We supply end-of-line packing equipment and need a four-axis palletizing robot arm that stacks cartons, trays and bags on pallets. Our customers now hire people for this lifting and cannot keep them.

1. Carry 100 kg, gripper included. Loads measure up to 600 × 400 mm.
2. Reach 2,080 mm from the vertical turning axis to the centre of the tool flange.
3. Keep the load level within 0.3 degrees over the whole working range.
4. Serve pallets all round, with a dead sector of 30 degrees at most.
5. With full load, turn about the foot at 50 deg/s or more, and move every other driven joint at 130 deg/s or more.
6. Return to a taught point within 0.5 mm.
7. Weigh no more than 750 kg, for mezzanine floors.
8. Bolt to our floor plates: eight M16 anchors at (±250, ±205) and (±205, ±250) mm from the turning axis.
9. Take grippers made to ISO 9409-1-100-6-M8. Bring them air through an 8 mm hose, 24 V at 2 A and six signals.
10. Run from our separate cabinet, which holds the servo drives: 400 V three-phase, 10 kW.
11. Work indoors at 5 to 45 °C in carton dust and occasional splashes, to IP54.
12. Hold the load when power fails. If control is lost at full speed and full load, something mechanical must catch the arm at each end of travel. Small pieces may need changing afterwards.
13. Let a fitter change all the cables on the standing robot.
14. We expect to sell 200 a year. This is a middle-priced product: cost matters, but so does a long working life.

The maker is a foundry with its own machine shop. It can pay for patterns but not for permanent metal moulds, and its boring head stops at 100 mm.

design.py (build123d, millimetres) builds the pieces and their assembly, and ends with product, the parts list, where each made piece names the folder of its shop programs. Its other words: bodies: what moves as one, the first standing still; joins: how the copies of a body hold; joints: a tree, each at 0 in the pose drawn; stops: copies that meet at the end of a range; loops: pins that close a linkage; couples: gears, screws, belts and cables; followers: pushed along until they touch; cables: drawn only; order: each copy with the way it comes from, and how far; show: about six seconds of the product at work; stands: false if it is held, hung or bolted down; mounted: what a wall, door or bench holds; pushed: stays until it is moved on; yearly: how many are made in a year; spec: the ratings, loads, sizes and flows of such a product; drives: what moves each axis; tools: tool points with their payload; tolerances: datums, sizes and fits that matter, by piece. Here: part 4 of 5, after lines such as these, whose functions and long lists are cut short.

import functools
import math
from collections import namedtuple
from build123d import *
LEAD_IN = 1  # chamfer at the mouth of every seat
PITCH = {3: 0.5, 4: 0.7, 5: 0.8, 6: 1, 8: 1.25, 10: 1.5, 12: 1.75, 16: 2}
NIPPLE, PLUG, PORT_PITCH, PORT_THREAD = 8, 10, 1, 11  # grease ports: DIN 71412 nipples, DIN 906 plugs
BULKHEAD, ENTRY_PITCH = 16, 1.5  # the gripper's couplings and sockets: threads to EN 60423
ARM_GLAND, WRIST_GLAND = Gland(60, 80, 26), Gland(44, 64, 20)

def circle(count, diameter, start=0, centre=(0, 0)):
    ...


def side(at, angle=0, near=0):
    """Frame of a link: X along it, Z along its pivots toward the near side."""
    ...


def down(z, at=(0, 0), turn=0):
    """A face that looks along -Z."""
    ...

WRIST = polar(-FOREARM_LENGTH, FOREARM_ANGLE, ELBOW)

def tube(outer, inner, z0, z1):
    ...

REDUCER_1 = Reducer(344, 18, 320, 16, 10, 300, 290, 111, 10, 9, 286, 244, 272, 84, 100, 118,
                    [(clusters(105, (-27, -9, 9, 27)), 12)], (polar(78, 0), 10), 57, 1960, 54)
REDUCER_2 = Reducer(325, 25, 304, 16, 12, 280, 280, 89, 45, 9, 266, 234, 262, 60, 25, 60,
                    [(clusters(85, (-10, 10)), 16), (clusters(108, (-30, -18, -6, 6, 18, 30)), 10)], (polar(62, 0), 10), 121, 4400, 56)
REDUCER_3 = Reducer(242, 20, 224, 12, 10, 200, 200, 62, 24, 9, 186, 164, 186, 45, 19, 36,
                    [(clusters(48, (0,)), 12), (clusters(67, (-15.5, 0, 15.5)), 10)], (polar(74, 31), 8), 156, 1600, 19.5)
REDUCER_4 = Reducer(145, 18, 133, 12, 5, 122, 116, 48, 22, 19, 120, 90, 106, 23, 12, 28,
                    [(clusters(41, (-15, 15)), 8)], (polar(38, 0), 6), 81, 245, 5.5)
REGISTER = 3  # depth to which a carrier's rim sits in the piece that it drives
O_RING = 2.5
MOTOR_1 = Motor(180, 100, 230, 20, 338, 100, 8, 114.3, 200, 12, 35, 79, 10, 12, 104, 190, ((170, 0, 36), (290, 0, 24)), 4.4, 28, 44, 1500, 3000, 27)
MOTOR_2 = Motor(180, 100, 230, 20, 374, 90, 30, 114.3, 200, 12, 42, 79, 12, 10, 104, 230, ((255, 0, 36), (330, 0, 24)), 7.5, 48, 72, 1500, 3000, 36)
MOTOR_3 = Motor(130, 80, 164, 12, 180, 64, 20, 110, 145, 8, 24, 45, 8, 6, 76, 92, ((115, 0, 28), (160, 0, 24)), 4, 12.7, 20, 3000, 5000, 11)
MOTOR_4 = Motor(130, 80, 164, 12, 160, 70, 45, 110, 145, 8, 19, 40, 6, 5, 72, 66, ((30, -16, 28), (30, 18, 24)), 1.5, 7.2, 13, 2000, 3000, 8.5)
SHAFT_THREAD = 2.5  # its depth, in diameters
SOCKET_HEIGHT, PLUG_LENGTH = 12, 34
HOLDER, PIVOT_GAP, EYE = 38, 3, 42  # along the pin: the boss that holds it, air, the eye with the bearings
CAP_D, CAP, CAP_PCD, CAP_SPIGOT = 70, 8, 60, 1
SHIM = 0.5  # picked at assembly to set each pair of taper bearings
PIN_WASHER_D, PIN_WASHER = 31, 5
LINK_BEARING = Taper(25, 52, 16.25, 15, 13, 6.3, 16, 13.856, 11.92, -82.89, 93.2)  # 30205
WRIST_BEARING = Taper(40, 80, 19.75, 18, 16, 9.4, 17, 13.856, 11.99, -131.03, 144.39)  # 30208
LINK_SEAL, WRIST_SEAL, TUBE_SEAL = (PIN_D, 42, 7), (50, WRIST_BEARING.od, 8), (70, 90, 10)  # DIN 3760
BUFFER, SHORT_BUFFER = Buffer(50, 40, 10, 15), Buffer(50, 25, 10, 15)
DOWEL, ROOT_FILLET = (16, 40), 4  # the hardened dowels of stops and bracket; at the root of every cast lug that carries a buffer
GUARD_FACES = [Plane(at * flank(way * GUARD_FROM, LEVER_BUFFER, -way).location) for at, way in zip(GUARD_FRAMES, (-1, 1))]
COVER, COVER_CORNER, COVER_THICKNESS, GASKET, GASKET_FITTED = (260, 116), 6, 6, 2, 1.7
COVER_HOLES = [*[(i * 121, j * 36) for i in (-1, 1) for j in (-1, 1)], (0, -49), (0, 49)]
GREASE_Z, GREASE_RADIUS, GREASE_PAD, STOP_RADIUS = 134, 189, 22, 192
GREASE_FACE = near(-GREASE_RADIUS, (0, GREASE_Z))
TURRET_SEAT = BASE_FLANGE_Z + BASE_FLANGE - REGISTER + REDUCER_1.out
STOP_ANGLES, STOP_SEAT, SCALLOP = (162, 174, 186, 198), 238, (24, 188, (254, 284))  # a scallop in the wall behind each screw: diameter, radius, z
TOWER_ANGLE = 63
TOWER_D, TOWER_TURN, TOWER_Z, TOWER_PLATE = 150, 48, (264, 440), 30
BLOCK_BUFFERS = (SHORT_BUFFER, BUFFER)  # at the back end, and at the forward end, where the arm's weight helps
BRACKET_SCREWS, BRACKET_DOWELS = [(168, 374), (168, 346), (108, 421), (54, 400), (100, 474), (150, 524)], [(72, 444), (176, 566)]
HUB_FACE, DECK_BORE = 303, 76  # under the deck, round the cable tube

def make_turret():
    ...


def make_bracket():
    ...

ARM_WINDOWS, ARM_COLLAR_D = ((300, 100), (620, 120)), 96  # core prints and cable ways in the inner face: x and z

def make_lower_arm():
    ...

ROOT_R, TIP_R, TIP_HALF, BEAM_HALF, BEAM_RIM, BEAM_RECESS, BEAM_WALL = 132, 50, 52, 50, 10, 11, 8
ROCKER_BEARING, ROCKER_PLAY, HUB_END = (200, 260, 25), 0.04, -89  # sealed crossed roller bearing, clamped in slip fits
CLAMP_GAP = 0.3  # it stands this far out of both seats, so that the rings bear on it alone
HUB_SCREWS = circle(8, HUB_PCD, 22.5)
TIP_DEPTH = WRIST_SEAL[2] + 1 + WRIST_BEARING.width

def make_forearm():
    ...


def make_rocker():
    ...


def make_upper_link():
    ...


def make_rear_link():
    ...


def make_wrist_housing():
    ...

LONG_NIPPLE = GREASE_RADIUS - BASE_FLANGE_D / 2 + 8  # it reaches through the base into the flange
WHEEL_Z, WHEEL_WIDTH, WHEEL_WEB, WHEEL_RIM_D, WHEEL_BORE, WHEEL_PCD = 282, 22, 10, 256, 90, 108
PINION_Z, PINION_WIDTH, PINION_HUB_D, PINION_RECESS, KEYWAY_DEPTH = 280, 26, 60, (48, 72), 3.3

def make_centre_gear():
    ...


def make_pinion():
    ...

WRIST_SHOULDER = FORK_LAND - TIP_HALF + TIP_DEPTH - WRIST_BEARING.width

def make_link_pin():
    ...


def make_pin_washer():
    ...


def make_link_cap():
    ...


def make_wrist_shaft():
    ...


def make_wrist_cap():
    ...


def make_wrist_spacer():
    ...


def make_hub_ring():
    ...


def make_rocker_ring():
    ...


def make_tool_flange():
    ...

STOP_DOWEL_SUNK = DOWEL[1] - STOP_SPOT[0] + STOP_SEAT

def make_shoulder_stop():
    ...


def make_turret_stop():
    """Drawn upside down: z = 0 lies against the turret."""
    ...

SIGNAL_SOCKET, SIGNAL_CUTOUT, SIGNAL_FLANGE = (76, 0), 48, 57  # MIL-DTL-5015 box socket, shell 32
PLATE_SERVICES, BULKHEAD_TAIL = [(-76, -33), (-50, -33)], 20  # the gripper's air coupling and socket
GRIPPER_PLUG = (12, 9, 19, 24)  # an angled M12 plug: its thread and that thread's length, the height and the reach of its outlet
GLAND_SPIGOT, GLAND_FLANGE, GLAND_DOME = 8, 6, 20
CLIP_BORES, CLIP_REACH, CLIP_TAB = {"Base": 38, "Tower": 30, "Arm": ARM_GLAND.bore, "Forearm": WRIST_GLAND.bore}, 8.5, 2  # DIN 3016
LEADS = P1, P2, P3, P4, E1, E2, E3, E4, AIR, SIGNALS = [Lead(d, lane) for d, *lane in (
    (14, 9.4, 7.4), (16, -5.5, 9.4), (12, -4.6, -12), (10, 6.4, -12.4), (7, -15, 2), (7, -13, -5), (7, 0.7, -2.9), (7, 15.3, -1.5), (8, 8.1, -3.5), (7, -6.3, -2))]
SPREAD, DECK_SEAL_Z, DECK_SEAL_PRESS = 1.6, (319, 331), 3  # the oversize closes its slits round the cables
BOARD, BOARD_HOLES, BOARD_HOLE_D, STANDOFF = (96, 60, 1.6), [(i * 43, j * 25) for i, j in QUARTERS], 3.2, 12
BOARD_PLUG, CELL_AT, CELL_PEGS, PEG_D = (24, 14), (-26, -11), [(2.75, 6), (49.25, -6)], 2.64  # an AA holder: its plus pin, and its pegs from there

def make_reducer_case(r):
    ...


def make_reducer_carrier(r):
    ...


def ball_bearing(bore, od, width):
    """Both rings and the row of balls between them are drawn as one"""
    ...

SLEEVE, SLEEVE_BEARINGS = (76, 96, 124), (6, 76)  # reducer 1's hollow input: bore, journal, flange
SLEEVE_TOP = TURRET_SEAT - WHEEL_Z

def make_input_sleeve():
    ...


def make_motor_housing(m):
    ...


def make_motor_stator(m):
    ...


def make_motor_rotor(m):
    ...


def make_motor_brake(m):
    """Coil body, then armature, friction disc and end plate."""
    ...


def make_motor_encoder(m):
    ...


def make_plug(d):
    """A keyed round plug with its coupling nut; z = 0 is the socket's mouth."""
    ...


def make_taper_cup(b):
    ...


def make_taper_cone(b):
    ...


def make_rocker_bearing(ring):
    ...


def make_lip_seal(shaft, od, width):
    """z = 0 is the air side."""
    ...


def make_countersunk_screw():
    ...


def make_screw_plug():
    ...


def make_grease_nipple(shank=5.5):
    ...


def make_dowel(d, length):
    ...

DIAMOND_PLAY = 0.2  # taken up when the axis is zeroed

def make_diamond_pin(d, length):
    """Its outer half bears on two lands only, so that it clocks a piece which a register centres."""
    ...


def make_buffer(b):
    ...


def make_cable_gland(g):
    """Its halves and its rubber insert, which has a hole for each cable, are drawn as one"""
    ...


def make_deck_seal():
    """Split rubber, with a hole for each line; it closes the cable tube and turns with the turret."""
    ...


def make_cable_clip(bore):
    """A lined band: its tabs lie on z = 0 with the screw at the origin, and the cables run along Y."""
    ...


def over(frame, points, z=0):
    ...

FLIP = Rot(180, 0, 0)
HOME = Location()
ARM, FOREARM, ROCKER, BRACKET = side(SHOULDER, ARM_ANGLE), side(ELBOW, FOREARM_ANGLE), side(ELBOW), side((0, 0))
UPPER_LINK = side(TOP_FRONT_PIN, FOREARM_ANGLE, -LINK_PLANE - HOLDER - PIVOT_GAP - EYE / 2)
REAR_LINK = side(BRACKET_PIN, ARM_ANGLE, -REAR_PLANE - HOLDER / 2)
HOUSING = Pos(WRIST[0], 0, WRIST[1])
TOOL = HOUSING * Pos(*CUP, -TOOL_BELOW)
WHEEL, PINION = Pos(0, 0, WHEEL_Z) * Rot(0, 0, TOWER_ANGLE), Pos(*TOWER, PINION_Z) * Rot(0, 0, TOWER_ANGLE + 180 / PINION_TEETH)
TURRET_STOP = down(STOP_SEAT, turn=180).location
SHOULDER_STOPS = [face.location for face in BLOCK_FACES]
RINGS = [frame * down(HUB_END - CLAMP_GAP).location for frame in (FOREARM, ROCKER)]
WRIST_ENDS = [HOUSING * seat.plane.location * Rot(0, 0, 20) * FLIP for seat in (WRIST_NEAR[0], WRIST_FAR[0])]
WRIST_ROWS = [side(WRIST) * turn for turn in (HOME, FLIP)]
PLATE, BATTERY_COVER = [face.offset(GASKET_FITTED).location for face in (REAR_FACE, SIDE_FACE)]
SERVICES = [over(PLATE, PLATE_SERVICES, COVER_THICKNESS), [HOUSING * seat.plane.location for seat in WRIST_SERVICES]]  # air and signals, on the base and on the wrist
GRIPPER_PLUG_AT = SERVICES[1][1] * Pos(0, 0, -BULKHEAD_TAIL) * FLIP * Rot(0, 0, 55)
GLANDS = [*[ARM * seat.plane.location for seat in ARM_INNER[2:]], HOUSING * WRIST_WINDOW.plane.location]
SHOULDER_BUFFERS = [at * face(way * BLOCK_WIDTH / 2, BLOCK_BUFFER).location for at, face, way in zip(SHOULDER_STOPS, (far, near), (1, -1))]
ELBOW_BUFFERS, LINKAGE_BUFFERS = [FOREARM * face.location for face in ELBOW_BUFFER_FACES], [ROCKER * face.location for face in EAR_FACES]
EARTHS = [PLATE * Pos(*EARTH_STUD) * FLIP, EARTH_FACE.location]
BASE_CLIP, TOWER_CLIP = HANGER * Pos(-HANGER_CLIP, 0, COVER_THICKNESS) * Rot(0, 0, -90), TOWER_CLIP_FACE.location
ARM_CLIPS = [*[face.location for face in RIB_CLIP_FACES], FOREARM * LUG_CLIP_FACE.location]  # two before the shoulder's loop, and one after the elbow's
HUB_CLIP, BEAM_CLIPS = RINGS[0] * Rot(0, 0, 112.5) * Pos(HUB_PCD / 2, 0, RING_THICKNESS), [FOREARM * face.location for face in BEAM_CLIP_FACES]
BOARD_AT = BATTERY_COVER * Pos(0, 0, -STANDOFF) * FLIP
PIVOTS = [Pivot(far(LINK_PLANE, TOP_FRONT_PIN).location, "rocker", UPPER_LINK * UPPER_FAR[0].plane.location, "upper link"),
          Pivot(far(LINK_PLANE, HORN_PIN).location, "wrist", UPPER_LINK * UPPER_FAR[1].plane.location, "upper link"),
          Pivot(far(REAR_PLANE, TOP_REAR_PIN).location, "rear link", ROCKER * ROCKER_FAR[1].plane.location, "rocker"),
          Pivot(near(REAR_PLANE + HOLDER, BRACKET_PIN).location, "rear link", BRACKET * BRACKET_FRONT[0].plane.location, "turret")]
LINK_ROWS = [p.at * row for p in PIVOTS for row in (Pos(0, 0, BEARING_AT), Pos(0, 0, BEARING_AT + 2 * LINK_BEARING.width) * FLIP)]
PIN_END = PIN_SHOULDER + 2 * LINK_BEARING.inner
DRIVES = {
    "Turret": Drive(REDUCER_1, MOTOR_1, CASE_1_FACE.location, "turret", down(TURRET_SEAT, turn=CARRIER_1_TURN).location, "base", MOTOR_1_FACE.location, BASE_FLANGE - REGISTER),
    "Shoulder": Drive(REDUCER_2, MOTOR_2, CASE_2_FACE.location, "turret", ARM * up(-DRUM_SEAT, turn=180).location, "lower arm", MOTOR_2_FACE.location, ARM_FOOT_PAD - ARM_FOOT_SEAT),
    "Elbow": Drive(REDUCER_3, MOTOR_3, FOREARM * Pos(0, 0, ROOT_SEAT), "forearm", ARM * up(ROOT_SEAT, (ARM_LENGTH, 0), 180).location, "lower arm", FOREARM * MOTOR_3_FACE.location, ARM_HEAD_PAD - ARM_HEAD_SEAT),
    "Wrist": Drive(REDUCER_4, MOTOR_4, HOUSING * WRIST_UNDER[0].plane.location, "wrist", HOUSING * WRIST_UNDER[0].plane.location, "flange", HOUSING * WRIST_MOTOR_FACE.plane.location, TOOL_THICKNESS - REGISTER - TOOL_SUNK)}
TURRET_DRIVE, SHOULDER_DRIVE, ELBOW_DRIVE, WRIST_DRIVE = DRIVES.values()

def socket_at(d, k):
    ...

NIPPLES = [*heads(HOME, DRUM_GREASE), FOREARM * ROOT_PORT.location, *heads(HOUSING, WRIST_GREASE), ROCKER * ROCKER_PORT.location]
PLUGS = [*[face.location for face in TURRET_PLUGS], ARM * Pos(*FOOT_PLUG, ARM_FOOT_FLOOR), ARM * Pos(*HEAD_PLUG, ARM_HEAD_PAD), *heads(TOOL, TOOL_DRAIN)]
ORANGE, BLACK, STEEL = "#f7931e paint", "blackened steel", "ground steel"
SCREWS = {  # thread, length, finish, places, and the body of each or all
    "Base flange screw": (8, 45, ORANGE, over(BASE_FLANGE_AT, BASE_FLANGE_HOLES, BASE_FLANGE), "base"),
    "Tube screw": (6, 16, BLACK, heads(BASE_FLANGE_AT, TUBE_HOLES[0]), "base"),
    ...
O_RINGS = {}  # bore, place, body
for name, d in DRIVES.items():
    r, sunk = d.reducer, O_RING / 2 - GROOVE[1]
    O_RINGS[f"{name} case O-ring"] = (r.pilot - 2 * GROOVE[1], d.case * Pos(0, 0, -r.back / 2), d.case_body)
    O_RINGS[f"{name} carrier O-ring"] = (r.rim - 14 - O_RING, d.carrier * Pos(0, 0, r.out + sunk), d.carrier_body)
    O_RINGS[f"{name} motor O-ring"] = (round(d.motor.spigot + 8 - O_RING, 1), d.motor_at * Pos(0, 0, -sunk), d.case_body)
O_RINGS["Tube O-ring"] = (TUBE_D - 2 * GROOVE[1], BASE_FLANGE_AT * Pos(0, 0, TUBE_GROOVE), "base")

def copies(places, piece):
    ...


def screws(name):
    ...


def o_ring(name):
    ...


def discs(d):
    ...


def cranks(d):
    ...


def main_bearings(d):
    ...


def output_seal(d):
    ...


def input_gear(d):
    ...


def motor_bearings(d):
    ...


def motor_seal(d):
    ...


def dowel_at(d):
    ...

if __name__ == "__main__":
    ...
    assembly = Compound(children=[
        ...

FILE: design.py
        *screws("Earth screw"),  # Earth screw
        *screws("Base earth screw"),  # Base earth screw
        *screws("Standoff screw"),  # Standoff screw
        *screws("Board screw"),  # Board screw
        HOME * make_turret(),  # Turret-1
        TURRET_DRIVE.case * make_reducer_case(REDUCER_1),  # Turret reducer case-1
        TURRET_DRIVE.carrier * make_reducer_carrier(REDUCER_1),  # Turret reducer carrier-1
        *discs(TURRET_DRIVE),  # Turret reducer disc
        *cranks(TURRET_DRIVE),  # Turret reducer crank
        *main_bearings(TURRET_DRIVE),  # Turret reducer bearing
        output_seal(TURRET_DRIVE),  # Turret reducer seal-1
        down(TURRET_SEAT, turn=TOWER_ANGLE).location * make_input_sleeve(),  # Turret reducer input-1
        *copies([TURRET_DRIVE.carrier * Pos(0, 0, z) for z in SLEEVE_BEARINGS], ball_bearing(SLEEVE[1] + 0.06, REDUCER_1.hub + 2, 12)),  # Turret reducer input bearing
        TURRET_DRIVE.motor_at * make_motor_housing(MOTOR_1),  # Turret motor housing-1
        TURRET_DRIVE.motor_at * make_motor_stator(MOTOR_1),  # Turret motor stator-1
        Pos(0, 0, TOWER_Z[1] - PINION_Z) * PINION * make_motor_rotor(MOTOR_1),  # Turret motor rotor-1
        TURRET_DRIVE.motor_at * make_motor_brake(MOTOR_1),  # Turret motor brake-1
        TURRET_DRIVE.motor_at * make_motor_encoder(MOTOR_1),  # Turret motor encoder-1
        *motor_bearings(TURRET_DRIVE),  # Turret motor bearing
        motor_seal(TURRET_DRIVE),  # Turret motor seal-1
        o_ring("Turret case O-ring"),  # Turret case O-ring-1
        o_ring("Turret carrier O-ring"),  # Turret carrier O-ring-1
        o_ring("Turret motor O-ring"),  # Turret motor O-ring-1
        WHEEL * make_centre_gear(),  # Centre gear-1
        PINION * make_pinion(),  # Pinion-1
        PINION * Pos(0, 0, PINION_RECESS[1]) * tube(44, 13.5, -4, 0),  # Pinion washer-1
        down(HUB_FACE + LEAD_IN + TUBE_SEAL[2]).location * make_lip_seal(*TUBE_SEAL),  # Tube seal-1
        Pos(0, 0, DECK_SEAL_Z[0]) * make_deck_seal(),  # Deck seal-1
        TURRET_STOP * make_turret_stop(),  # Turret stop-1
        Pos(-STOP_RADIUS, 0, STOP_SEAT - STOP_DOWEL_SUNK) * make_dowel(*DOWEL),  # Turret stop dowel-1
        BRACKET * make_bracket(),  # Bracket-1
        *copies(over(BRACKET, BRACKET_DOWELS, -DOWEL[1] / 2), make_dowel(*DOWEL)),  # Bracket dowel
        *screws("Turret carrier screw"),  # Turret carrier screw
        *screws("Turret case screw"),  # Turret case screw
        *screws("Centre gear screw"),  # Centre gear screw
        *screws("Pinion screw"),  # Pinion screw
        *screws("Turret stop screw"),  # Turret stop screw
        *screws("Bracket screw"),  # Bracket screw
        *screws("Large motor screw"),  # Large motor screw
        SHOULDER_DRIVE.case * make_reducer_case(REDUCER_2),  # Shoulder reducer case-1
        SHOULDER_DRIVE.carrier * make_reducer_carrier(REDUCER_2),  # Shoulder reducer carrier-1
        *discs(SHOULDER_DRIVE),  # Shoulder reducer disc
        *cranks(SHOULDER_DRIVE),  # Shoulder reducer crank
        *main_bearings(SHOULDER_DRIVE),  # Shoulder reducer bearing
        output_seal(SHOULDER_DRIVE),  # Shoulder reducer seal-1
        input_gear(SHOULDER_DRIVE),  # Shoulder reducer input-1
        SHOULDER_DRIVE.motor_at * make_motor_housing(MOTOR_2),  # Shoulder motor housing-1
        SHOULDER_DRIVE.motor_at * make_motor_stator(MOTOR_2),  # Shoulder motor stator-1
        SHOULDER_DRIVE.motor_at * make_motor_rotor(MOTOR_2),  # Shoulder motor rotor-1
        SHOULDER_DRIVE.motor_at * make_motor_brake(MOTOR_2),  # Shoulder motor brake-1
        SHOULDER_DRIVE.motor_at * make_motor_encoder(MOTOR_2),  # Shoulder motor encoder-1
        *motor_bearings(SHOULDER_DRIVE),  # Shoulder motor bearing
        motor_seal(SHOULDER_DRIVE),  # Shoulder motor seal-1
        o_ring("Shoulder case O-ring"),  # Shoulder case O-ring-1
        o_ring("Shoulder carrier O-ring"),  # Shoulder carrier O-ring-1
        o_ring("Shoulder motor O-ring"),  # Shoulder motor O-ring-1
        ARM * make_lower_arm(),  # Lower arm-1
        *copies(SHOULDER_STOPS, make_shoulder_stop()),  # Shoulder stop
        *copies([at * Pos(0, 0, -DOWEL[1] / 2) for at in SHOULDER_STOPS], make_dowel(*DOWEL)),  # Shoulder stop dowel
        *screws("Shoulder case screw"),  # Shoulder case screw
        *screws("Shoulder stop screw"),  # Shoulder stop screw
        *screws("Large foot screw"),  # Large foot screw
        *screws("Small foot screw"),  # Small foot screw
        *screws("Large head screw"),  # Large head screw
        *screws("Small head screw"),  # Small head screw
        ELBOW_DRIVE.case * make_reducer_case(REDUCER_3),  # Elbow reducer case-1
        ELBOW_DRIVE.carrier * make_reducer_carrier(REDUCER_3),  # Elbow reducer carrier-1
        *discs(ELBOW_DRIVE),  # Elbow reducer disc
        *cranks(ELBOW_DRIVE),  # Elbow reducer crank
        *main_bearings(ELBOW_DRIVE),  # Elbow reducer bearing
        output_seal(ELBOW_DRIVE),  # Elbow reducer seal-1
        input_gear(ELBOW_DRIVE),  # Elbow reducer input-1
        ELBOW_DRIVE.motor_at * make_motor_housing(MOTOR_3),  # Elbow motor housing-1
        ELBOW_DRIVE.motor_at * make_motor_stator(MOTOR_3),  # Elbow motor stator-1
        ELBOW_DRIVE.motor_at * make_motor_rotor(MOTOR_3),  # Elbow motor rotor-1
        ELBOW_DRIVE.motor_at * make_motor_brake(MOTOR_3),  # Elbow motor brake-1
        ELBOW_DRIVE.motor_at * make_motor_encoder(MOTOR_3),  # Elbow motor encoder-1
        *motor_bearings(ELBOW_DRIVE),  # Elbow motor bearing
        motor_seal(ELBOW_DRIVE),  # Elbow motor seal-1
        o_ring("Elbow case O-ring"),  # Elbow case O-ring-1
        o_ring("Elbow carrier O-ring"),  # Elbow carrier O-ring-1
        o_ring("Elbow motor O-ring"),  # Elbow motor O-ring-1
        FOREARM * make_forearm(),  # Forearm-1
        ROCKER * make_rocker(),  # Rocker-1
        FOREARM * Pos(0, 0, HUB_END - CLAMP_GAP) * make_rocker_bearing("inner"),  # Rocker bearing inner ring-1
        ROCKER * Pos(0, 0, HUB_END - CLAMP_GAP) * make_rocker_bearing("outer"),  # Rocker bearing outer ring-1
        *copies([ROCKER * Pos(0, 0, HUB_END - CLAMP_GAP) * at for at in (HOME, Pos(0, 0, ROCKER_BEARING[2]) * FLIP)], make_rocker_bearing("seal")),  # Rocker bearing seal
        RINGS[0] * make_hub_ring(),  # Hub ring-1
        RINGS[1] * make_rocker_ring(),  # Rocker ring-1
        *screws("Elbow case screw"),  # Elbow case screw
        *screws("Ring screw"),  # Ring screw
        *screws("Small motor screw"),  # Small motor screw
        UPPER_LINK * make_upper_link(),  # Upper link-1
        REAR_LINK * make_rear_link(),  # Rear link-1
        *copies([p.at for p in PIVOTS], make_link_pin()),  # Link pin
        *copies([p.cap for p in PIVOTS], make_link_cap()),  # Link cap
        *copies([p.cap for p in PIVOTS], tube(LINK_BEARING.od - 0.1, 42, -CAP_SPIGOT - SHIM, -CAP_SPIGOT)),  # Link shim
        *copies([p.at * Pos(0, 0, HOLDER + PIVOT_GAP + 0.5) for p in PIVOTS], make_lip_seal(*LINK_SEAL)),  # Link seal
        *copies(LINK_ROWS, make_taper_cup(LINK_BEARING)),  # Link bearing outer ring
        *copies(LINK_ROWS, make_taper_cone(LINK_BEARING)),  # Link bearing inner ring
        *copies([p.at * Pos(0, 0, PIN_END) for p in PIVOTS], make_pin_washer()),  # Pin washer
        *copies([p.at * Pos(0, 0, PIN_END + PIN_WASHER) for p in PIVOTS], make_countersunk_screw()),  # Pin end screw
        *screws("Pin screw with thread lock"),  # Pin screw with thread lock
        *screws("Cap screw"),  # Cap screw
        HOUSING * make_wrist_housing(),  # Wrist housing-1
        WRIST_ENDS[0] * make_wrist_shaft(),  # Wrist shaft-1
        WRIST_ENDS[1] * make_wrist_cap(),  # Wrist cap-1
        side(WRIST) * make_wrist_spacer(),  # Wrist spacer-1
        *screws("Wrist draw bolt with thread lock"),  # Wrist draw bolt with thread lock
        WRIST_ENDS[1] * tube(WRIST_SEAL[0], WRIST_BEARING.bore + 0.2, WRIST_SHOULDER - SHIM, WRIST_SHOULDER),  # Wrist shim-1
        *copies([row * Pos(0, 0, TIP_HALF - TIP_DEPTH) for row in WRIST_ROWS], make_taper_cup(WRIST_BEARING)),  # Wrist bearing outer ring
        *copies([row * Pos(0, 0, TIP_HALF - TIP_DEPTH) for row in WRIST_ROWS], make_taper_cone(WRIST_BEARING)),  # Wrist bearing inner ring
        *copies([row * Pos(0, 0, TIP_HALF) * FLIP for row in WRIST_ROWS], make_lip_seal(*WRIST_SEAL)),  # Wrist seal
        WRIST_DRIVE.case * make_reducer_case(REDUCER_4),  # Wrist reducer case-1
        WRIST_DRIVE.carrier * make_reducer_carrier(REDUCER_4),  # Wrist reducer carrier-1
        *discs(WRIST_DRIVE),  # Wrist reducer disc
        *cranks(WRIST_DRIVE),  # Wrist reducer crank
        *main_bearings(WRIST_DRIVE),  # Wrist reducer bearing
        output_seal(WRIST_DRIVE),  # Wrist reducer seal-1
        input_gear(WRIST_DRIVE),  # Wrist reducer input-1
        WRIST_DRIVE.motor_at * make_motor_housing(MOTOR_4),  # Wrist motor housing-1
        WRIST_DRIVE.motor_at * make_motor_stator(MOTOR_4),  # Wrist motor stator-1
        WRIST_DRIVE.motor_at * make_motor_rotor(MOTOR_4),  # Wrist motor rotor-1
        WRIST_DRIVE.motor_at * make_motor_brake(MOTOR_4),  # Wrist motor brake-1
        WRIST_DRIVE.motor_at * make_motor_encoder(MOTOR_4),  # Wrist motor encoder-1
        *motor_bearings(WRIST_DRIVE),  # Wrist motor bearing
        motor_seal(WRIST_DRIVE),  # Wrist motor seal-1
        o_ring("Wrist case O-ring"),  # Wrist case O-ring-1
        o_ring("Wrist carrier O-ring"),  # Wrist carrier O-ring-1
        o_ring("Wrist motor O-ring"),  # Wrist motor O-ring-1
        TOOL * make_tool_flange(),  # Tool flange-1
        *screws("Wrist cap screw with thread lock"),  # Wrist cap screw with thread lock
        *screws("Wrist case screw"),  # Wrist case screw
        *screws("Tool flange screw"),  # Tool flange screw
        *copies([dowel_at(TURRET_DRIVE), dowel_at(SHOULDER_DRIVE)], make_diamond_pin(10, 20)),  # Carrier diamond pin
        dowel_at(ELBOW_DRIVE) * make_diamond_pin(8, 16),  # Elbow diamond pin-1
        dowel_at(WRIST_DRIVE) * make_diamond_pin(6, 12),  # Flange diamond pin-1
        *screws("Shoulder gear bolt with thread lock"),  # Shoulder gear bolt with thread lock
        *screws("Elbow gear bolt with thread lock"),  # Elbow gear bolt with thread lock
        *screws("Wrist gear bolt with thread lock"),  # Wrist gear bolt with thread lock
        SHOULDER_BUFFERS[0] * make_buffer(BLOCK_BUFFERS[0]),  # Shoulder buffer-1
        SHOULDER_BUFFERS[1] * make_buffer(BLOCK_BUFFERS[1]),  # Forward shoulder buffer-1
        *copies(ELBOW_BUFFERS, make_buffer(BUFFER)),  # Elbow buffer
        *copies(LINKAGE_BUFFERS, make_buffer(BUFFER)),  # Linkage buffer
        BASE_CLIP * make_cable_clip(CLIP_BORES["Base"]),  # Base cable clip-1
        TOWER_CLIP * make_cable_clip(CLIP_BORES["Tower"]),  # Tower cable clip-1
        *copies(ARM_CLIPS, make_cable_clip(CLIP_BORES["Arm"])),  # Arm cable clip
        *copies([HUB_CLIP, *BEAM_CLIPS], make_cable_clip(CLIP_BORES["Forearm"])),  # Forearm cable clip
        *screws("Clip screw"),  # Clip screw
        *screws("Base clip screw"),  # Base clip screw
        *copies(GLANDS[:2], make_cable_gland(ARM_GLAND)),  # Arm cable gland
        GLANDS[2] * make_cable_gland(WRIST_GLAND),  # Wrist cable gland-1
        *screws("Gland screw"),  # Gland screw
        GREASE_FACE.location * make_grease_nipple(LONG_NIPPLE),  # Long grease nipple-1
        *copies(NIPPLES, make_grease_nipple()),  # Grease nipple
        *copies(PLUGS, make_screw_plug()),  # Grease plug
        *copies([socket_at(TURRET_DRIVE, 0), socket_at(SHOULDER_DRIVE, 0)], make_plug(MOTOR_1.sockets[0][2])),  # Large power plug
        *copies([socket_at(ELBOW_DRIVE, 0), socket_at(WRIST_DRIVE, 0)], make_plug(MOTOR_3.sockets[0][2])),  # Small power plug
        *copies([socket_at(d, 1) for d in DRIVES.values()], make_plug(MOTOR_1.sockets[1][2])),  # Encoder plug
    ])


# ---------------------------------------------------------------- product
def named(piece, *numbers):
    return [f"{piece}-{n}" for n in numbers]


def all_screws(name):
    return named(name, *range(1, len(SCREWS[name][3]) + 1))


def xyz(place):
    return [round(v, 3) for v in place.position]


def way(place):
    return [round(v, 4) for v in Plane(place).z_dir]


def thread(d, start, end, male=False, pitch=None):
    return {"male": male, "d": d, "pitch": pitch or PITCH[d], "from": list(start), "to": list(end)}


def made(material, finish=ORANGE):
    return {"material": material, "finish": finish}


def bought(name, material, finish, grams, threads=None):
    return {"bought": name, "material": material, "finish": finish, "grams": round(grams, 1), **({"threads": threads} if threads else {})}


DUCTILE, LIGHT, MILD, SHAFT, GEAR = "ductile iron", "aluminium A356", "mild steel S235", "alloy steel 42CrMo4", "case-hardening steel 16MnCr5"
MOTOR_BLACK = "#232526 paint"
# The two A356 castings are heat-treated to T6 before they are cut; their programs leave that out
MADE = {"Base": made(DUCTILE), "Turret": made(DUCTILE), "Bracket": made(DUCTILE), "Lower arm": made(DUCTILE), "Forearm": made(LIGHT), "Rocker": made(DUCTILE),
        "Upper link": made(DUCTILE), "Rear link": made(DUCTILE), "Wrist housing": made(LIGHT), "Base flange": made(MILD), "Cable tube": made("steel C45", BLACK),
        "Centre gear": made(GEAR, STEEL), "Pinion": made(GEAR, STEEL), "Link pin": made(SHAFT), "Pin washer": made("steel C45", BLACK), "Link cap": made("steel C45", BLACK),
        "Wrist shaft": made(SHAFT, BLACK), "Wrist cap": made(SHAFT, BLACK), "Hub ring": made(MILD), "Rocker ring": made(MILD), "Tool flange": made("steel C45", BLACK),
        "Shoulder stop": made("structural steel S355"), "Turret stop": made(SHAFT), "Connector plate": made(MILD), "Battery cover": made(MILD), "Battery board": made("FR4", "green"),
        "Stop lever": made(SHAFT), "Lever pin": made(SHAFT), "Wrist spacer": made("steel C45", BLACK), "Cover gasket": made("rubber", "black rubber"),
        "Bottom plate": made(MILD), "Bottom gasket": made("rubber", "black rubber"), "Harness bracket": made(MILD)}
pieces = {name: {"folder": name.lower().replace(" ", "_"), **entry} for name, entry in MADE.items()}
pieces |= {name: {"bought": f"ISO4762 M{m}x{length}", "finish": finish} for name, (m, length, finish, _, _) in SCREWS.items()}
pieces |= {name: {"bought": f"ORING {bore:g}x{O_RING}", "material": "rubber NBR"} for name, (bore, _, _) in O_RINGS.items()}
BEARING_STEEL = "bearing steel 100Cr6"
seal = lambda size, grams: bought("rotary shaft seal {} x {} x {}, type A, nbr".format(*size), "rubber", "black rubber", grams)
taper = lambda code, b, grams: bought(f"taper roller bearing {code}, {b.bore} x {b.od} x {b.width}", BEARING_STEEL, STEEL, grams)

plug = lambda name, d, grams: bought(f"keyed circular plug, {name}", "aluminium", "black", grams, [thread(d, (0, 0, -9), (0, 0, 0), pitch=1.5)])
dowel = lambda d, length, grams: bought(f"hardened dowel pin {d} m6 x {length}, steel, ISO 8734", "hardened steel", STEEL, grams)
entry_thread = lambda d, length: [thread(d, (0, 0, 0), (0, 0, -length), True, ENTRY_PITCH)]
buffer = lambda b, grams: bought(f"polyurethane buffer {b.d} x {b.height}, 92 Shore A, with M{b.m} stud", "TPU on a steel stud", ORANGE, grams, [thread(b.m, (0, 0, 0), (0, 0, -b.stud), True)])
gland = lambda g, lines, grams: bought(f"split flange cable gland for a {g.hole} mm hole, with strain relief insert for {lines} cables", "PA6", "black plastic", grams)
nipple = lambda name, shank, grams: bought(name, "zinc steel", ORANGE, grams, [thread(NIPPLE, (0, 0, -shank), (0, 0, min(8 - shank, 0)), True, PORT_PITCH)])
diamond = lambda d, grams: bought(f"diamond locating pin {d} x {2 * d}, head {d - DIAMOND_PLAY:g}, hardened and ground", "hardened steel", STEEL, grams)
ROCKER_BEARING_NAME = "crossed roller bearing 200 x 260 x 25 UU, sealed on both sides, split outer ring with grease groove and hole, 157 kN static"
pieces |= {f"{name} cable clip": bought(f"rubber-lined cable clip DIN 3016, {bore} x 15", "zinc steel", "zinc steel", bore / 2) for name, bore in CLIP_BORES.items()}
# Diamond pins and lip seals are drawn at their nominal sizes, without the oversize that holds them in
pieces |= {
    "Link bearing outer ring": taper(30205, LINK_BEARING, 50), "Link bearing inner ring": taper(30205, LINK_BEARING, 100),
    "Wrist bearing outer ring": taper(30208, WRIST_BEARING, 139), "Wrist bearing inner ring": taper(30208, WRIST_BEARING, 281),
    "Rocker bearing outer ring": bought(ROCKER_BEARING_NAME, BEARING_STEEL, STEEL, 2283), "Rocker bearing inner ring": bought(ROCKER_BEARING_NAME, BEARING_STEEL, STEEL, 1717),
    "Rocker bearing seal": bought(ROCKER_BEARING_NAME, "rubber", "black rubber", 12),
    "Link seal": seal(LINK_SEAL, 15), "Wrist seal": seal(WRIST_SEAL, 45), "Tube seal": seal(TUBE_SEAL, 50),
    "Link shim": bought("shim ring DIN988 42 x 52 x 0.5", "spring steel", STEEL, 2.9),
    "Wrist shim": bought("shim ring DIN988 40 x 50 x 0.5", "spring steel", STEEL, 2.8), "Pinion washer": bought("large washer ISO7094 M12, 44 x 4", MILD, "zinc steel", 43),
    "Pin end screw": {"bought": "ISO10642 M8x20", "finish": BLACK},
    "Carrier diamond pin": diamond(10, 11), "Elbow diamond pin": diamond(8, 5.5), "Flange diamond pin": diamond(6, 2.3),
    "Shoulder buffer": buffer(SHORT_BUFFER, 100), **{f"{name} buffer": buffer(BUFFER, 135) for name in ("Base", "Forward shoulder", "Elbow", "Linkage")},
    **{f"{name} dowel": dowel(*DOWEL, 62) for name in ("Turret stop", "Shoulder stop", "Bracket")},
    "Arm cable gland": gland(ARM_GLAND, 6, 75), "Wrist cable gland": gland(WRIST_GLAND, 4, 45),
    "Deck seal": bought(f"split multi-hole cable entry seal for a {DECK_BORE} mm bore, {len(LEADS)} cables, nbr", "rubber NBR", "black rubber", 55),
    "Gripper feed-through": bought("keyed panel feed-through M12 to M12, 8 poles, 30 V 2 A, body M16x1.5", "brass", "nickel", 28,
                                   [*entry_thread(BULKHEAD, BULKHEAD_TAIL), thread(GRIPPER_PLUG[0], (0, 0, -BULKHEAD_TAIL), (0, 0, -BULKHEAD_TAIL - GRIPPER_PLUG[1]), True, 1)]),
    "Gripper plug": bought("keyed angled plug M12, 8 poles, 30 V 2 A, moulded on", "PUR and brass", "black", 14, [thread(GRIPPER_PLUG[0], (0, 0, 0), (0, 0, GRIPPER_PLUG[1]), pitch=1)]),
    "Air coupling": bought("push-in bulkhead union M16x1.5 for 8 mm hose, 10 bar", "brass", "nickel", 34, entry_thread(BULKHEAD, BULKHEAD_TAIL)),
    "Gripper socket": bought("keyed panel connector M12, 8 poles, 30 V 2 A, body M16x1.5", "brass", "nickel", 24, entry_thread(BULKHEAD, BULKHEAD_TAIL)),
    "Earth lug": bought("ring terminal M6, 4 mm2", "copper", "tin", 2.5),
    "Earth lock washer": bought("toothed lock washer DIN 6797 A, 6.4 x 11", "spring steel", "zinc steel", 0.3),
    "Grease nipple": nipple("grease nipple M8x1, DIN 71412 A, straight", 5.5, 4.4), "Long grease nipple": nipple(f"extended grease nipple M8x1, straight, shank {LONG_NIPPLE:g}", LONG_NIPPLE, 11),
    "Grease plug": bought("taper screw plug DIN906 M10x1, steel, hexagon socket 5", MILD, ORANGE, 3.9, [thread(PLUG, (0, 0, 0), (0, 0, -8), True, PORT_PITCH)]),  # drawn parallel
    "Standoff": bought("brass spacer sleeve 12 long, tapped M3 through, hexagon 5.5", "brass", "brass", 2.1, [thread(3, (0, 0, 0), (0, 0, STANDOFF))]),
    "Power socket": bought("heavy-duty connector 24 B, bulkhead socket, modules for 6 poles of 70 A, 6 of 40 A and 8 of 16 A, and earth, 500 V", "aluminium", "grey paint", 380),
    "Signal socket": bought("keyed circular connector shell 32, panel socket, 35 poles, 60 V 5 A", "aluminium", "zinc steel", 110),
    "Large power plug": plug("6 poles and earth, 500 V 75 A", MOTOR_1.sockets[0][2], 150), "Small power plug": plug("6 poles and earth, 500 V 30 A", MOTOR_3.sockets[0][2], 90),
    "Encoder plug": plug("10 poles, shielded, 60 V 3 A", MOTOR_1.sockets[1][2], 55)}

bodies = {name: [] for name in ("base", "turret", "lower arm", "forearm", "rocker", "upper link", "rear link", "wrist", "flange", "centre gear", "stop lever",
                                "turret rotor", "shoulder rotor", "elbow rotor", "wrist rotor")}
bodies["base"] += ["Base-1", "Base flange-1", "Cable tube-1", "Carrier diamond pin-1"]
bodies["stop lever"] += ["Stop lever-1"]
bodies["turret"] += ["Turret-1", "Bracket-1", "Turret stop-1", "Tube seal-1", "Grease nipple-1", *named("Grease plug", 1, 2), "Turret stop dowel-1", *named("Shoulder stop dowel", 1, 2), "Tower cable clip-1", *named("Bracket dowel", 1, 2), *named("Shoulder stop", 1, 2),
                     "Shoulder buffer-1", "Forward shoulder buffer-1", "Deck seal-1", *named("Arm cable clip", 1, 2), *named("Large power plug", 1, 2), *named("Encoder plug", 1, 2)]
bodies["lower arm"] += ["Lower arm-1", "Carrier diamond pin-2", "Elbow diamond pin-1", *named("Grease plug", 3, 4), *named("Arm cable gland", 1, 2)]
bodies["forearm"] += ["Forearm-1", "Rocker bearing inner ring-1", "Hub ring-1", "Small power plug-1", "Encoder plug-3", *named("Elbow buffer", 1, 2), "Arm cable clip-3", *named("Forearm cable clip", 1, 2, 3, 4), "Grease nipple-2",
                      *named("Wrist bearing outer ring", 1, 2), *named("Wrist seal", 1, 2)]
bodies["rocker"] += ["Rocker-1", "Rocker bearing outer ring-1", *named("Rocker bearing seal", 1, 2), "Rocker ring-1", "Grease nipple-4", *named("Linkage buffer", 1, 2)]
bodies["upper link"] += ["Upper link-1"]
bodies["rear link"] += ["Rear link-1"]
bodies["wrist"] += ["Wrist housing-1", "Wrist shaft-1", "Wrist cap-1", "Wrist shim-1", "Small power plug-2", "Encoder plug-4", "Grease nipple-3", *named("Wrist bearing inner ring", 1, 2),
                    "Wrist spacer-1", "Wrist cable gland-1", "Air coupling-2", "Gripper feed-through-1", "Gripper plug-1"]
bodies["flange"] += ["Tool flange-1", "Flange diamond pin-1", "Grease plug-5"]
bodies["centre gear"] += ["Centre gear-1", "Turret reducer input-1"]
bodies["turret rotor"] += ["Pinion-1", "Pinion washer-1"]
for name, (_, _, _, places, body) in SCREWS.items():
    for k in range(len(places)):
        bodies[body if isinstance(body, str) else body[k]].append(f"{name}-{k + 1}")
for name, (_, _, body) in O_RINGS.items():
    bodies[body].append(f"{name}-1")
for k, p in enumerate(PIVOTS, 1):
    bodies[p.holder] += [f"Link pin-{k}", f"Pin washer-{k}", f"Pin end screw-{k}", *named("Link bearing inner ring", 2 * k - 1, 2 * k)]
    bodies[p.eye] += [f"Link cap-{k}", f"Link shim-{k}", f"Link seal-{k}", *named("Link bearing outer ring", 2 * k - 1, 2 * k)]

REDUCER_PARTS = {"case": (1, 0.29), "carrier": (1, 0.45), "disc": (2, 0.07), "crank": (3, 0.017), "bearing": (2, 0.023), "seal": (1, 0.003), "input": (1, 0.02)}  # copies, share of the mass
MOTOR_PARTS = {"housing": (1, 0.199, "aluminium", MOTOR_BLACK), "stator": (1, 0.41, "electrical steel and copper", "copper"), "rotor": (1, 0.26, "steel and magnets", STEEL),
               "brake": (1, 0.112, "steel", "zinc steel"), "encoder": (1, 0.006, "PC and FR4", "green plastic"), "bearing": (2, 0.006, BEARING_STEEL, STEEL),
               "seal": (1, 0.001, "rubber", "black rubber")}
reducer_of, motor_of = {}, {}
for k, (name, d) in enumerate(DRIVES.items()):
    r, m, rotor = d.reducer, d.motor, f"{name.lower()} rotor"
    unit = f"{'hollow ' * (r is REDUCER_1)}cycloidal reducer {r.od} mm, {r.ratio} to 1, {r.rated} N m, with two angular contact main bearings"
    threads = {"carrier": [thread(size, (*p, r.out), (*p, r.out - 2 * size)) for points, size in r.screws for p in points],
               "input": None if k else [thread(8, (*p, SLEEVE_TOP), (*p, -r.back - 2)) for p in circle(6, WHEEL_PCD)]}
    for part, (count, share) in REDUCER_PARTS.items():
        painted = part == "case" or part == "carrier" and r is REDUCER_4
        pieces[f"{name} reducer {part}"] = bought(unit, *(("rubber", "black rubber") if part == "seal" else ("hardened steel", ORANGE if painted else STEEL)), 1000 * r.kg * share, threads.get(part))
        if k or part != "input":
            bodies[{"case": d.case_body, "seal": d.case_body, "input": rotor}.get(part, d.carrier_body)] += named(f"{name} reducer {part}", *range(1, count + 1))
    reducer_of[name] = [c for part, (count, _) in REDUCER_PARTS.items() if part != "input" for c in named(f"{name} reducer {part}", *range(1, count + 1))]
    if not k:
        pieces["Turret reducer input bearing"] = bought(unit, BEARING_STEEL, STEEL, 250)
        bodies["base"] += named("Turret reducer input bearing", 1, 2)
        reducer_of[name] += ["Turret reducer input-1", *named("Turret reducer input bearing", 1, 2)]
    unit = f"AC servo motor {m.frame} mm, 400 V, {m.kw} kW, {m.torque} N m at {m.rpm} rpm, {m.top} rpm at most, with shaft seal, 24 V spring brake {m.brake} N m, thermal protector and multi-turn absolute encoder"
    threads = {"housing": [thread(size, (m.frame / 2 + SOCKET_HEIGHT, y, z), (m.frame / 2 + 2, y, z), True, 1.5) for z, y, size in m.sockets],
               "rotor": [thread(m.tap, (0, 0, -m.reach), (0, 0, SHAFT_THREAD * m.tap - m.reach))]}
    for part, (count, share, material, finish) in MOTOR_PARTS.items():
        pieces[f"{name} motor {part}"] = bought(unit, material, finish, 1000 * m.kg * share, threads.get(part))
        bodies[rotor if part == "rotor" else d.case_body] += named(f"{name} motor {part}", *range(1, count + 1))
    motor_of[name] = [c for part, entry in MOTOR_PARTS.items() for c in named(f"{name} motor {part}", *range(1, entry[0] + 1))]

X, Y, Z, NOT_X, NOT_Y, NOT_Z = [1, 0, 0], [0, 1, 0], [0, 0, 1], [-1, 0, 0], [0, -1, 0], [0, 0, -1]


def put(what, side=None, travel=60):
    return {"put": [what] if isinstance(what, str) else list(what), **({"from": side, "travel": travel} if side else {})}


def group(name, *steps):
    return {"group": name, "steps": list(steps)}


def stretched(name):
    return {"put": [f"{name}-1"], "in_place": "opened"}


def reducer_group(name, output, *more):
    return group(f"{name} reducer", put(reducer_of[name]), stretched(f"{name} case O-ring"), put(f"{name} carrier O-ring-1", output, 20), *more)


def motor_group(name, shaft):
    gear = ["Pinion-1", "Pinion washer-1", "Pinion screw-1"] if name == "Turret" else [f"{name} reducer input-1", f"{name} gear bolt with thread lock-1"]
    return group(f"{name} motor", put(motor_of[name]), put(f"{name} motor O-ring-1", shaft, 100), *[put(part, shaft, 150) for part in gear])


def pin(k):
    """A pin through its holder, and its four screws."""
    back = [-v for v in way(PIVOTS[k - 1].at)]
    return [put(f"Link pin-{k}", back, 90), put(named("Pin screw with thread lock", *range(4 * k - 3, 4 * k + 1)), back, 30)]


def eye(k):
    """The seal and the first outer ring, into an eye."""
    out = way(PIVOTS[k - 1].at)
    return [put(f"Link seal-{k}", out, 50), put(f"Link bearing outer ring-{2 * k - 1}", out, 50)]


def close(k):
    """Inner rings, washer, second outer ring, shim and cap, once the pin stands in its eye."""
    out = way(PIVOTS[k - 1].at)
    return [put(c, out, 50) for c in (*named("Link bearing inner ring", 2 * k - 1, 2 * k), f"Pin washer-{k}", f"Pin end screw-{k}", f"Link bearing outer ring-{2 * k}", f"Link shim-{k}", f"Link cap-{k}",
                                      named("Cap screw", *range(4 * k - 3, 4 * k + 1)))]


def plugs(name, power, k):
    return put([power, f"Encoder plug-{k}"], way(socket_at(DRIVES[name], 0)), 15)


def screwed_in(piece, places, first=1):
    """Each copy along its own axis."""
    return [put(f"{piece}-{k}", way(at), 20) for k, at in enumerate(places, first)]


def clip(copy, at, screw):
    return [put(copy, way(at), 20), put(screw, way(at), 30)]


def gland_on(copy, k):
    return [put(copy, Y, 20), put(named("Gland screw", 2 * k - 1, 2 * k), Y, 30)]


# The harness goes in last, ready-made on its plate, and is changed the same way on the standing robot: its plugs pass the cable tube
# and the glands' holes one after another, and the split seal, the clips and the split glands are then closed round it
order = [
    group("foot", put("Base-1"), put("Base flange-1", Z), put(all_screws("Base flange screw"), Z),
          group("tube", put("Cable tube-1"), stretched("Tube O-ring")), put("@tube", NOT_Z, 330), put(all_screws("Tube screw"), NOT_Z, 140),
          *screwed_in("Base buffer", [face.location for face in GUARD_FACES]), put("Stop lever-1", Z), put("Lever pin-1", Z, 110),
          put("Long grease nipple-1", NOT_Y),
          put("Earth lug-2", X, 100), put("Earth lock washer-2", X, 100), put("Base earth screw-1", X, 100),
          group("turret", put("Turret-1"), put("Tube seal-1", NOT_Z, 100),
                reducer_group("Turret", NOT_Z, put("Carrier diamond pin-1", NOT_Z), put("Centre gear-1", Z), put(all_screws("Centre gear screw"), Z)), put("@Turret reducer", NOT_Z, 100),
                put(all_screws("Turret case screw"), NOT_Z, 120), put(named("Grease plug", 1, 2), Z, 20),
                group("stop", put("Turret stop-1"), put("Turret stop dowel-1", Z)), put("@stop", NOT_Z), put(all_screws("Turret stop screw"), Z, 40)),
          put("@turret", Z, 220), put(all_screws("Turret carrier screw"), NOT_Z, 170),
          put("Bottom gasket-1", NOT_Z), put("Bottom plate-1", NOT_Z), put(all_screws("Bottom screw"), NOT_Z)),
    put("@foot"),
    put("Grease nipple-1", Y),
    reducer_group("Shoulder", NOT_Y, put("Carrier diamond pin-2", NOT_Y)), put("@Shoulder reducer", NOT_Y, 120), put(all_screws("Shoulder case screw"), NOT_Y, 100),
    motor_group("Shoulder", NOT_Y), put("@Shoulder motor", Y, 240), put(named("Large motor screw", 5, 6, 7, 8), Y, 450),
    motor_group("Turret", NOT_Z), put("@Turret motor", Z, 520), put(named("Large motor screw", 1, 2, 3, 4), Z, 400),
    group("bracket", put("Bracket-1"), *eye(4)), put("@bracket", NOT_Y), put(all_screws("Bracket screw"), NOT_Y), put(named("Bracket dowel", 1, 2), NOT_Y),
    put(named("Shoulder stop dowel", 1, 2), NOT_Y), put(named("Shoulder stop", 1, 2), NOT_Y), put(all_screws("Shoulder stop screw"), NOT_Y, 120),
    *screwed_in("Shoulder buffer", SHOULDER_BUFFERS[:1]), *screwed_in("Forward shoulder buffer", SHOULDER_BUFFERS[1:]),
    group("lower arm", put("Lower arm-1"), put("Grease plug-3", NOT_Y)),
    put("@lower arm", NOT_Y, 100), put(all_screws("Large foot screw") + all_screws("Small foot screw"), NOT_Y, 240),
    group("forearm", put("Forearm-1"), reducer_group("Elbow", NOT_Y, put("Elbow diamond pin-1", NOT_Y)), put("@Elbow reducer", NOT_Y, 100), put(all_screws("Elbow case screw"), NOT_Y, 80),
          *screwed_in("Elbow buffer", ELBOW_BUFFERS), put("Grease nipple-2", way(NIPPLES[1]), 20),
          group("rocker", put("Rocker-1"), put(["Rocker bearing outer ring-1", "Rocker bearing inner ring-1", *named("Rocker bearing seal", 1, 2)], Y), put("Rocker ring-1", Y),
                put(all_screws("Ring screw")[len(HUB_SCREWS):], Y), put("Grease nipple-4", way(NIPPLES[3]), 20), *screwed_in("Linkage buffer", LINKAGE_BUFFERS), *pin(1), *eye(3)),
          put("@rocker", Y), put("Hub ring-1", Y), put(named("Ring screw", 1, 2, 4, 5, 6, 7, 8), Y),
          motor_group("Elbow", NOT_Y), put("@Elbow motor", Y, 220), put(named("Small motor screw", 1, 2, 3, 4), Y, 220),
          put("Wrist spacer-1", NOT_Y, 90), *[put(f"{part}-{k}", side) for k, side in ((1, NOT_Y), (2, Y)) for part in ("Wrist bearing outer ring", "Wrist bearing inner ring", "Wrist seal")]),
    put("@forearm", Y, 120), put(all_screws("Large head screw") + all_screws("Small head screw"), NOT_Y, 170), put("Grease plug-4", NOT_Y),
    group("wrist", put("Wrist housing-1"), put("Grease nipple-3", Y, 20), put(["Air coupling-2", "Gripper feed-through-1"], NOT_Z, 40),
          reducer_group("Wrist", NOT_Z, put("Flange diamond pin-1", NOT_Z)), put("@Wrist reducer", NOT_Z), put(all_screws("Wrist case screw"), NOT_Z),
          put("Tool flange-1", NOT_Z), put(all_screws("Tool flange screw"), NOT_Z), put("Grease plug-5", way(PLUGS[4]), 20),
          motor_group("Wrist", NOT_Z), {"put": ["@Wrist motor"], "path": [[0, 0, 105], [0, -20, 0], [0, 0, 60], [0, -160, 0]]},
          put(named("Small motor screw", 5, 6, 7, 8), Z, 200), *pin(2)),
    put("@wrist", NOT_X, 160), put("Wrist shaft-1", NOT_Y, 180), put("Wrist shim-1", Y, 70), put("Wrist cap-1", Y, 70), put("Wrist draw bolt with thread lock-1", Y, 70),
    put(all_screws("Wrist cap screw with thread lock")[:6], NOT_Y, 30), put(all_screws("Wrist cap screw with thread lock")[6:], Y, 30),
    group("upper link", put("Upper link-1"), *eye(1), *eye(2)), put("@upper link", Y), *close(1), *close(2),
    put("Rear link-1", X, 120), *pin(3), *close(3), *pin(4), *close(4),
    group("connectors", put("Connector plate-1"), put(["Power socket-1", "Signal socket-1", "Air coupling-1", "Gripper socket-1"], X), put(all_screws("Socket screw"), X), put("Earth lug-1", NOT_X), put("Earth lock washer-1", NOT_X), put("Earth screw-1", NOT_X),
          put("Harness bracket-1", NOT_X), put(all_screws("Harness bracket screw"), NOT_X, 30), *clip("Base cable clip-1", BASE_CLIP, "Base clip screw-1")),
    put("Cover gasket-1", X), put("@connectors", X, 140), put(all_screws("Cover screw")[:len(COVER_HOLES)], X),
    {"put": ["Deck seal-1"], "path": [[0, 0, 22], [0, -220, 0]]},
    *clip("Tower cable clip-1", TOWER_CLIP, "Clip screw-1"), plugs("Turret", "Large power plug-1", 1), plugs("Shoulder", "Large power plug-2", 2),
    *[step for k, at in enumerate(ARM_CLIPS, 1) for step in clip(f"Arm cable clip-{k}", at, f"Clip screw-{k + 1}")], *gland_on("Arm cable gland-1", 1), *gland_on("Arm cable gland-2", 2),
    plugs("Elbow", "Small power plug-1", 3), *clip("Forearm cable clip-1", HUB_CLIP, "Ring screw-3"),
    *[step for k, at in enumerate(BEAM_CLIPS, 2) for step in clip(f"Forearm cable clip-{k}", at, f"Clip screw-{k + 3}")],
    *gland_on("Wrist cable gland-1", 3), put("Gripper plug-1", Z, 12), plugs("Wrist", "Small power plug-2", 4),
    group("battery", put("Battery cover-1"), put(named("Standoff", 1, 2, 3, 4), NOT_Y), put(all_screws("Standoff screw"), Y), put("Battery board-1", NOT_Y), put(all_screws("Board screw"), NOT_Y)),
    put("Cover gasket-2", Y), put("@battery", Y), put(all_screws("Cover screw")[len(COVER_HOLES):], Y)]

# The cabinet stands apart. Its rails, all through the three sockets on the base:
#   3 x 400 V mains, 25 A fuses, two stop contactors in series, 560 V link, four servo drives -> power socket -> one power cable a motor:
#     turret 16.5 A (42 A peak), 4 x 2.5 mm2, and shoulder 26 A (65 A peak), 4 x 4 mm2, on the 70 A poles;
#     elbow 10 A (26 A peak), 4 x 1.5 mm2, and wrist 4 A (11 A peak), 4 x 1 mm2, on the 40 A poles
#     The shoulder's winding gives 1.85 N m/A, so 335 V at its top speed, where the link has 396 V
#   24 V 5 A supply, one brake relay a drive -> a screened pair in each power cable -> the spring brakes, 1.1 A at most each
#   5 V 0.2 A from each drive -> signal socket -> one screened encoder cable a motor, which also carries its data and its winding's thermal protector
#   3.6 V lithium cell on the battery board, 0.2 mA -> battery lead -> signal socket's spare poles -> the four encoders' turn counters
#   earth: power socket -> each motor's frame by its power cable; the connector plate and the base by a lead and a stud each
#   gripper: 24 V 2 A and six signals -> the M12 socket on the base -> a cable -> the one on the wrist; air at 6 bar likewise, by an 8 mm hose
# Stop buttons on cabinet and pendant, the gate switch and the enabling switch open both contactors and the brake relays' feed. The arm has no fan.
# A way is a row of (body, place, heading)
def on(body, frame, *points):
    return [(body, (frame * Pos(*at)).position, Vector(Plane(frame).from_local_coords(tuple(heading)) - frame.position).normalized()) for at, heading in points]


def lay(points, lane=(0, 0), twist=(0, 0)):
    through, across, last = [], Vector(Z if abs(points[0][2].Z) < 0.9 else X), points[0][2]
    for k, (body, at, heading) in enumerate(points):
        for toward in [(5 * (at - points[k - 1][1]).normalized() - last - heading).normalized(), heading] if k else []:  # half-way round the bend, and at its end
            across, last = across - (last + toward) * (across.dot(toward) / (1 + last.dot(toward))), toward
        u, v, _ = Vector(*lane).rotate(Axis.Z, twist[0] + (twist[1] - twist[0]) * k / max(len(points) - 1, 1))
        through.append([body, [round(c, 1) for c in at + across * u + heading.cross(across) * v], [round(c, 3) for c in heading]])
    return through


def free(body, *points):
    return lay(on(body, HOME, *points))


def in_clip(body, at, name, heading, along=0):
    return on(body, at, ((CLIP_BORES[name] / 2 + 1 + CLIP_REACH, along, CLIP_BORES[name] / 2 + 1), heading))


def at_socket(contact, heading=(0, 0, -1)):
    return lay(on("base", PLATE, ((*contact, COVER_THICKNESS - 16), heading)))


def into_plug(d, k):
    return lay(on(d.case_body, socket_at(d, k), ((0, 0, PLUG_LENGTH), (0, 0, -1))))


def cable(d, *parts, finish="black rubber"):
    return {"d": d, "finish": finish, "through": [point for part in parts for point in part]}


def through_gland(body, at, heading):
    return on(body, at, *[((0, 0, z), (0, 0, heading)) for z in (-GLAND_SPIGOT, GLAND_DOME)[::heading]])


def at_service(body, at, heading):
    return lay(on(body, at, ((0, 0, -BULKHEAD_TAIL), (0, 0, heading))))


# A loop in the base takes up axis 1's twist, and lets the connector plate come 200 mm off its box, with the clip
BASE_LOOP = [*in_clip("base", BASE_CLIP, "Base", (0, -1, 0)),
             *on("base", HOME, ((120, -55, 62), (-0.6, -0.8, -0.1)), ((20, -126, 52), NOT_X), ((-68, -126, 48), NOT_X), ((-131, -63, 45), Y), ((-68, 0, 44), X), ((0, 0, 112), Z))]
TRUNK = on("base", HOME, ((0, 0, 175), Z)) + on("turret", HOME, *[((0, 0, z), Z) for z in (DECK_SEAL_Z[0] - 4, DECK_SEAL_Z[1])])  # up axis 1, and through the deck's seal
ON_TOWER = in_clip("turret", TOWER_CLIP, "Tower", (0, -1, 0))
# Each loop that flexes lies between two grips: the shoulder's from the rib's upper clip to the arm's lower gland, the elbow's from its upper gland
# to the clip on the forearm's lug, the wrist's from the forearm's last clip to the wrist's gland
(LOW, _), (HIGH, _) = ARM_WINDOWS
UP_ARM = [*on("turret", HOME, ((128, 56, 374), X)), *in_clip("turret", ARM_CLIPS[0], "Arm", (0, 1, 0)), *on("turret", HOME, ((196, 46, 570), (-0.25, 0, 1)), ((130, 44, 648), (-0.9, 0, 0.4))), *in_clip("turret", ARM_CLIPS[1], "Arm", (0, 1, 0)),
          *on("lower arm", HOME, ((79, -19, 993), (-0.1, -1, 0.15)), ((76, -56, 841), (-0.25, 0.9, -0.4))),
          *through_gland("lower arm", GLANDS[0], -1), *on("lower arm", ARM, ((LOW + 80, 0, 192), X), ((HIGH - 75, 0, 202), X)), *through_gland("lower arm", GLANDS[1], 1),
          *on("lower arm", HOME, ((140, 46, 1057), (0.3, 0.65, -0.7))), *on("forearm", HOME, ((190, 145, 1187), (-0.5, -0.6, 0.6))), *in_clip("forearm", ARM_CLIPS[2], "Arm", (0, 1, 0), 2.5)]
# round motor 3, and along the forearm's far recess
DOWN_FOREARM = [*in_clip("forearm", HUB_CLIP, "Forearm", (0, 1, 0)), *on("forearm", FOREARM, ((-125, -70, -128), (-0.95, 0.3, 0)), ((-285, -36, -104), (-0.95, 0.1, 0.35))),
                *[point for at in BEAM_CLIPS for point in in_clip("forearm", at, "Forearm", (0, 1, 0))],
                *on("forearm", FOREARM, ((-840, -24, -108), (-0.8, 0, -0.6))), *on("wrist", HOUSING, ((-30, 168, -22), (-0.9, 0, -0.45))), *through_gland("wrist", GLANDS[2], -1)]
BASE_TWIST, ARM_TWIST, FOREARM_TWIST = (0, 90), (45, -125), (-105, 0)  # degrees by which the bundle lies turned at each end of its way


def from_base(lead, start):
    """From a socket on the connector plate to the top of the deck's seal."""
    return start + lay(BASE_LOOP[::-1], lead.lane, BASE_TWIST)[::-1] + lay(TRUNK, [SPREAD * v for v in lead.lane])


def to_tower(lead, contact, over_deck, lane, *beyond):
    return cable(lead.d, from_base(lead, at_socket(contact)), free("turret", (over_deck, Y)), lay(ON_TOWER, lane), *beyond)


def to_elbow(lead, start, over_deck, lane, *beyond, **finish):
    return cable(lead.d, from_base(lead, start), free("turret", (over_deck, (0.8, 0.6, 0))), lay(UP_ARM, lane, ARM_TWIST), *beyond, **finish)


down_forearm = lambda lane: lay(DOWN_FOREARM, lane, FOREARM_TWIST)
cables = [
    to_tower(P1, (-32, 10), (16, 60, 384), (6.4, 4.8), free("turret", ((45, 275, 375), (0.8, 0.55, 0.2)), ((175, 335, 445), (0.7, 0.25, 0.65)), ((228, 333, 535), Z)), into_plug(TURRET_DRIVE, 0)),
    to_tower(P2, (-14, 8), (-10, 68, 383), (-4.9, -5.1), free("turret", ((10, 300, 380), (0.45, 0.85, 0.15)), ((90, 380, 460), (0.05, 0.3, 0.95))), into_plug(SHOULDER_DRIVE, 0)),
    to_elbow(P3, at_socket((6, -11)), (31, 9, 376), (-6.1, -2.9), into_plug(ELBOW_DRIVE, 0)),
    to_elbow(P4, at_socket((-42, 4)), (42, 2, 373), (7.1, -3.5), down_forearm((2.8, -4.1)), lay(on("wrist", HOUSING, ((-88, 18, -36), (0, -1, 0.15)))), into_plug(WRIST_DRIVE, 0)),
    to_tower(E1, (86, 6), (-20, 30, 360), (-1.8, 11.4), free("turret", ((45, 268, 346), (0.8, 0.6, 0.05)), ((195, 300, 430), (0.7, 0, 0.7)), ((245, 298, 640), Z)), into_plug(TURRET_DRIVE, 1)),
    to_tower(E2, (84, -6), (-28, 16, 355), (-8, 8.3), free("turret", ((-12, 320, 358), (0.2, 0.95, 0.2)), ((70, 452, 465), (0.15, 0.25, 0.95))), into_plug(SHOULDER_DRIVE, 1)),
    to_elbow(E3, at_socket((71, 12)), (35, 16, 365), (-6.7, 6.7), into_plug(ELBOW_DRIVE, 1)),
    to_elbow(E4, at_socket((60, 1)), (50, 18, 357), (0.6, 9.2), down_forearm((-4.2, 4.8)), into_plug(WRIST_DRIVE, 1)),
    to_elbow(AIR, at_service("base", SERVICES[0][0], -1), (52, 13, 363), (7.1, 5.5), down_forearm((3.3, 4.9)), at_service("wrist", SERVICES[1][0], 1), finish="blue plastic"),
    to_elbow(SIGNALS, at_service("base", SERVICES[0][1], -1), (25, 26, 381), (0.9, -9.4), down_forearm((-5.7, -2.9)), lay(on("wrist", GRIPPER_PLUG_AT, ((GRIPPER_PLUG[3], 0, GRIPPER_PLUG[2]), NOT_X)))),
    cable(4, lay(on("base", BOARD_AT, ((*BOARD_PLUG, BOARD[2] + 7), (0, 0, 1)))), free("base", ((-30, 150, 76), (-0.2, -1, 0)), ((40, 92, 72), X), ((170, 58, 72), X), ((270, 58, 80), X)),
          at_socket((SIGNAL_SOCKET[0] + 15, 0), (0, 0, 1)), finish="red plastic"),
    cable(4, at_socket((-74, -8)), free("base", ((304, -50, 62), (0, 0.9, -0.4))), lay(on("base", EARTHS[0], ((-19, 0, 2.8), X))), finish="green plastic"),
    cable(4, at_socket((8, 12)), free("base", ((304, 40, 106), Y), ((300, 98, 80), (-0.2, 0.2, -0.95)), ((275, 94, 56), NOT_X)), lay(on("base", EARTHS[1], ((-19, 0, 2.8), X))), finish="green plastic")]


def drawing(seats, pins=(), position=None):
    """What is held closer than cutting usually does: registers as (seat, step), of which the first is the datum, and dowel holes."""
    point = lambda plane, *at: [round(v, 3) for v in plane.from_local_coords(at)]
    bores = [(seat.plane, *seat.steps[k], seat.steps[k - 1][1] * bool(k)) for seat, k in seats]
    plane, d, depth, top = bores[0]
    size = lambda d: [0, 0.03] if d != round(d, 1) else "H7"  # an outer ring's seat is N7
    return {"general": "ISO 2768-mK", "datums": [point(plane, 0, d / 2 - 3, -depth) if depth == REGISTER else point(plane, 0, d / 2 + 5, -top), point(plane, 0, d / 2, 1 - depth)],
            "features": [*[{"at": point(plane, 0, 0, -(top + depth + LEAD_IN) / 2), "d": d, "size": size(d), "position": position or SEAT_POSITION} for plane, d, depth, top in bores],
                         *[{"at": point(h.plane, *p, -h.depth / 2), "d": h.d, "size": "H7", "position": PIN_POSITION} for h in pins if h.kind == "ream" for p in h.points]]}


# Each motor's bore is finished in the set-up of its reducer's seat, or from a zero taken on that seat; so are the bores in line at the wrist's pivot
# The boring head ends at 100 mm, so larger seats are finished by circle milling and gauged
SEAT_POSITION, PIN_POSITION, IN_LINE = 0.15, 0.1, 0.03
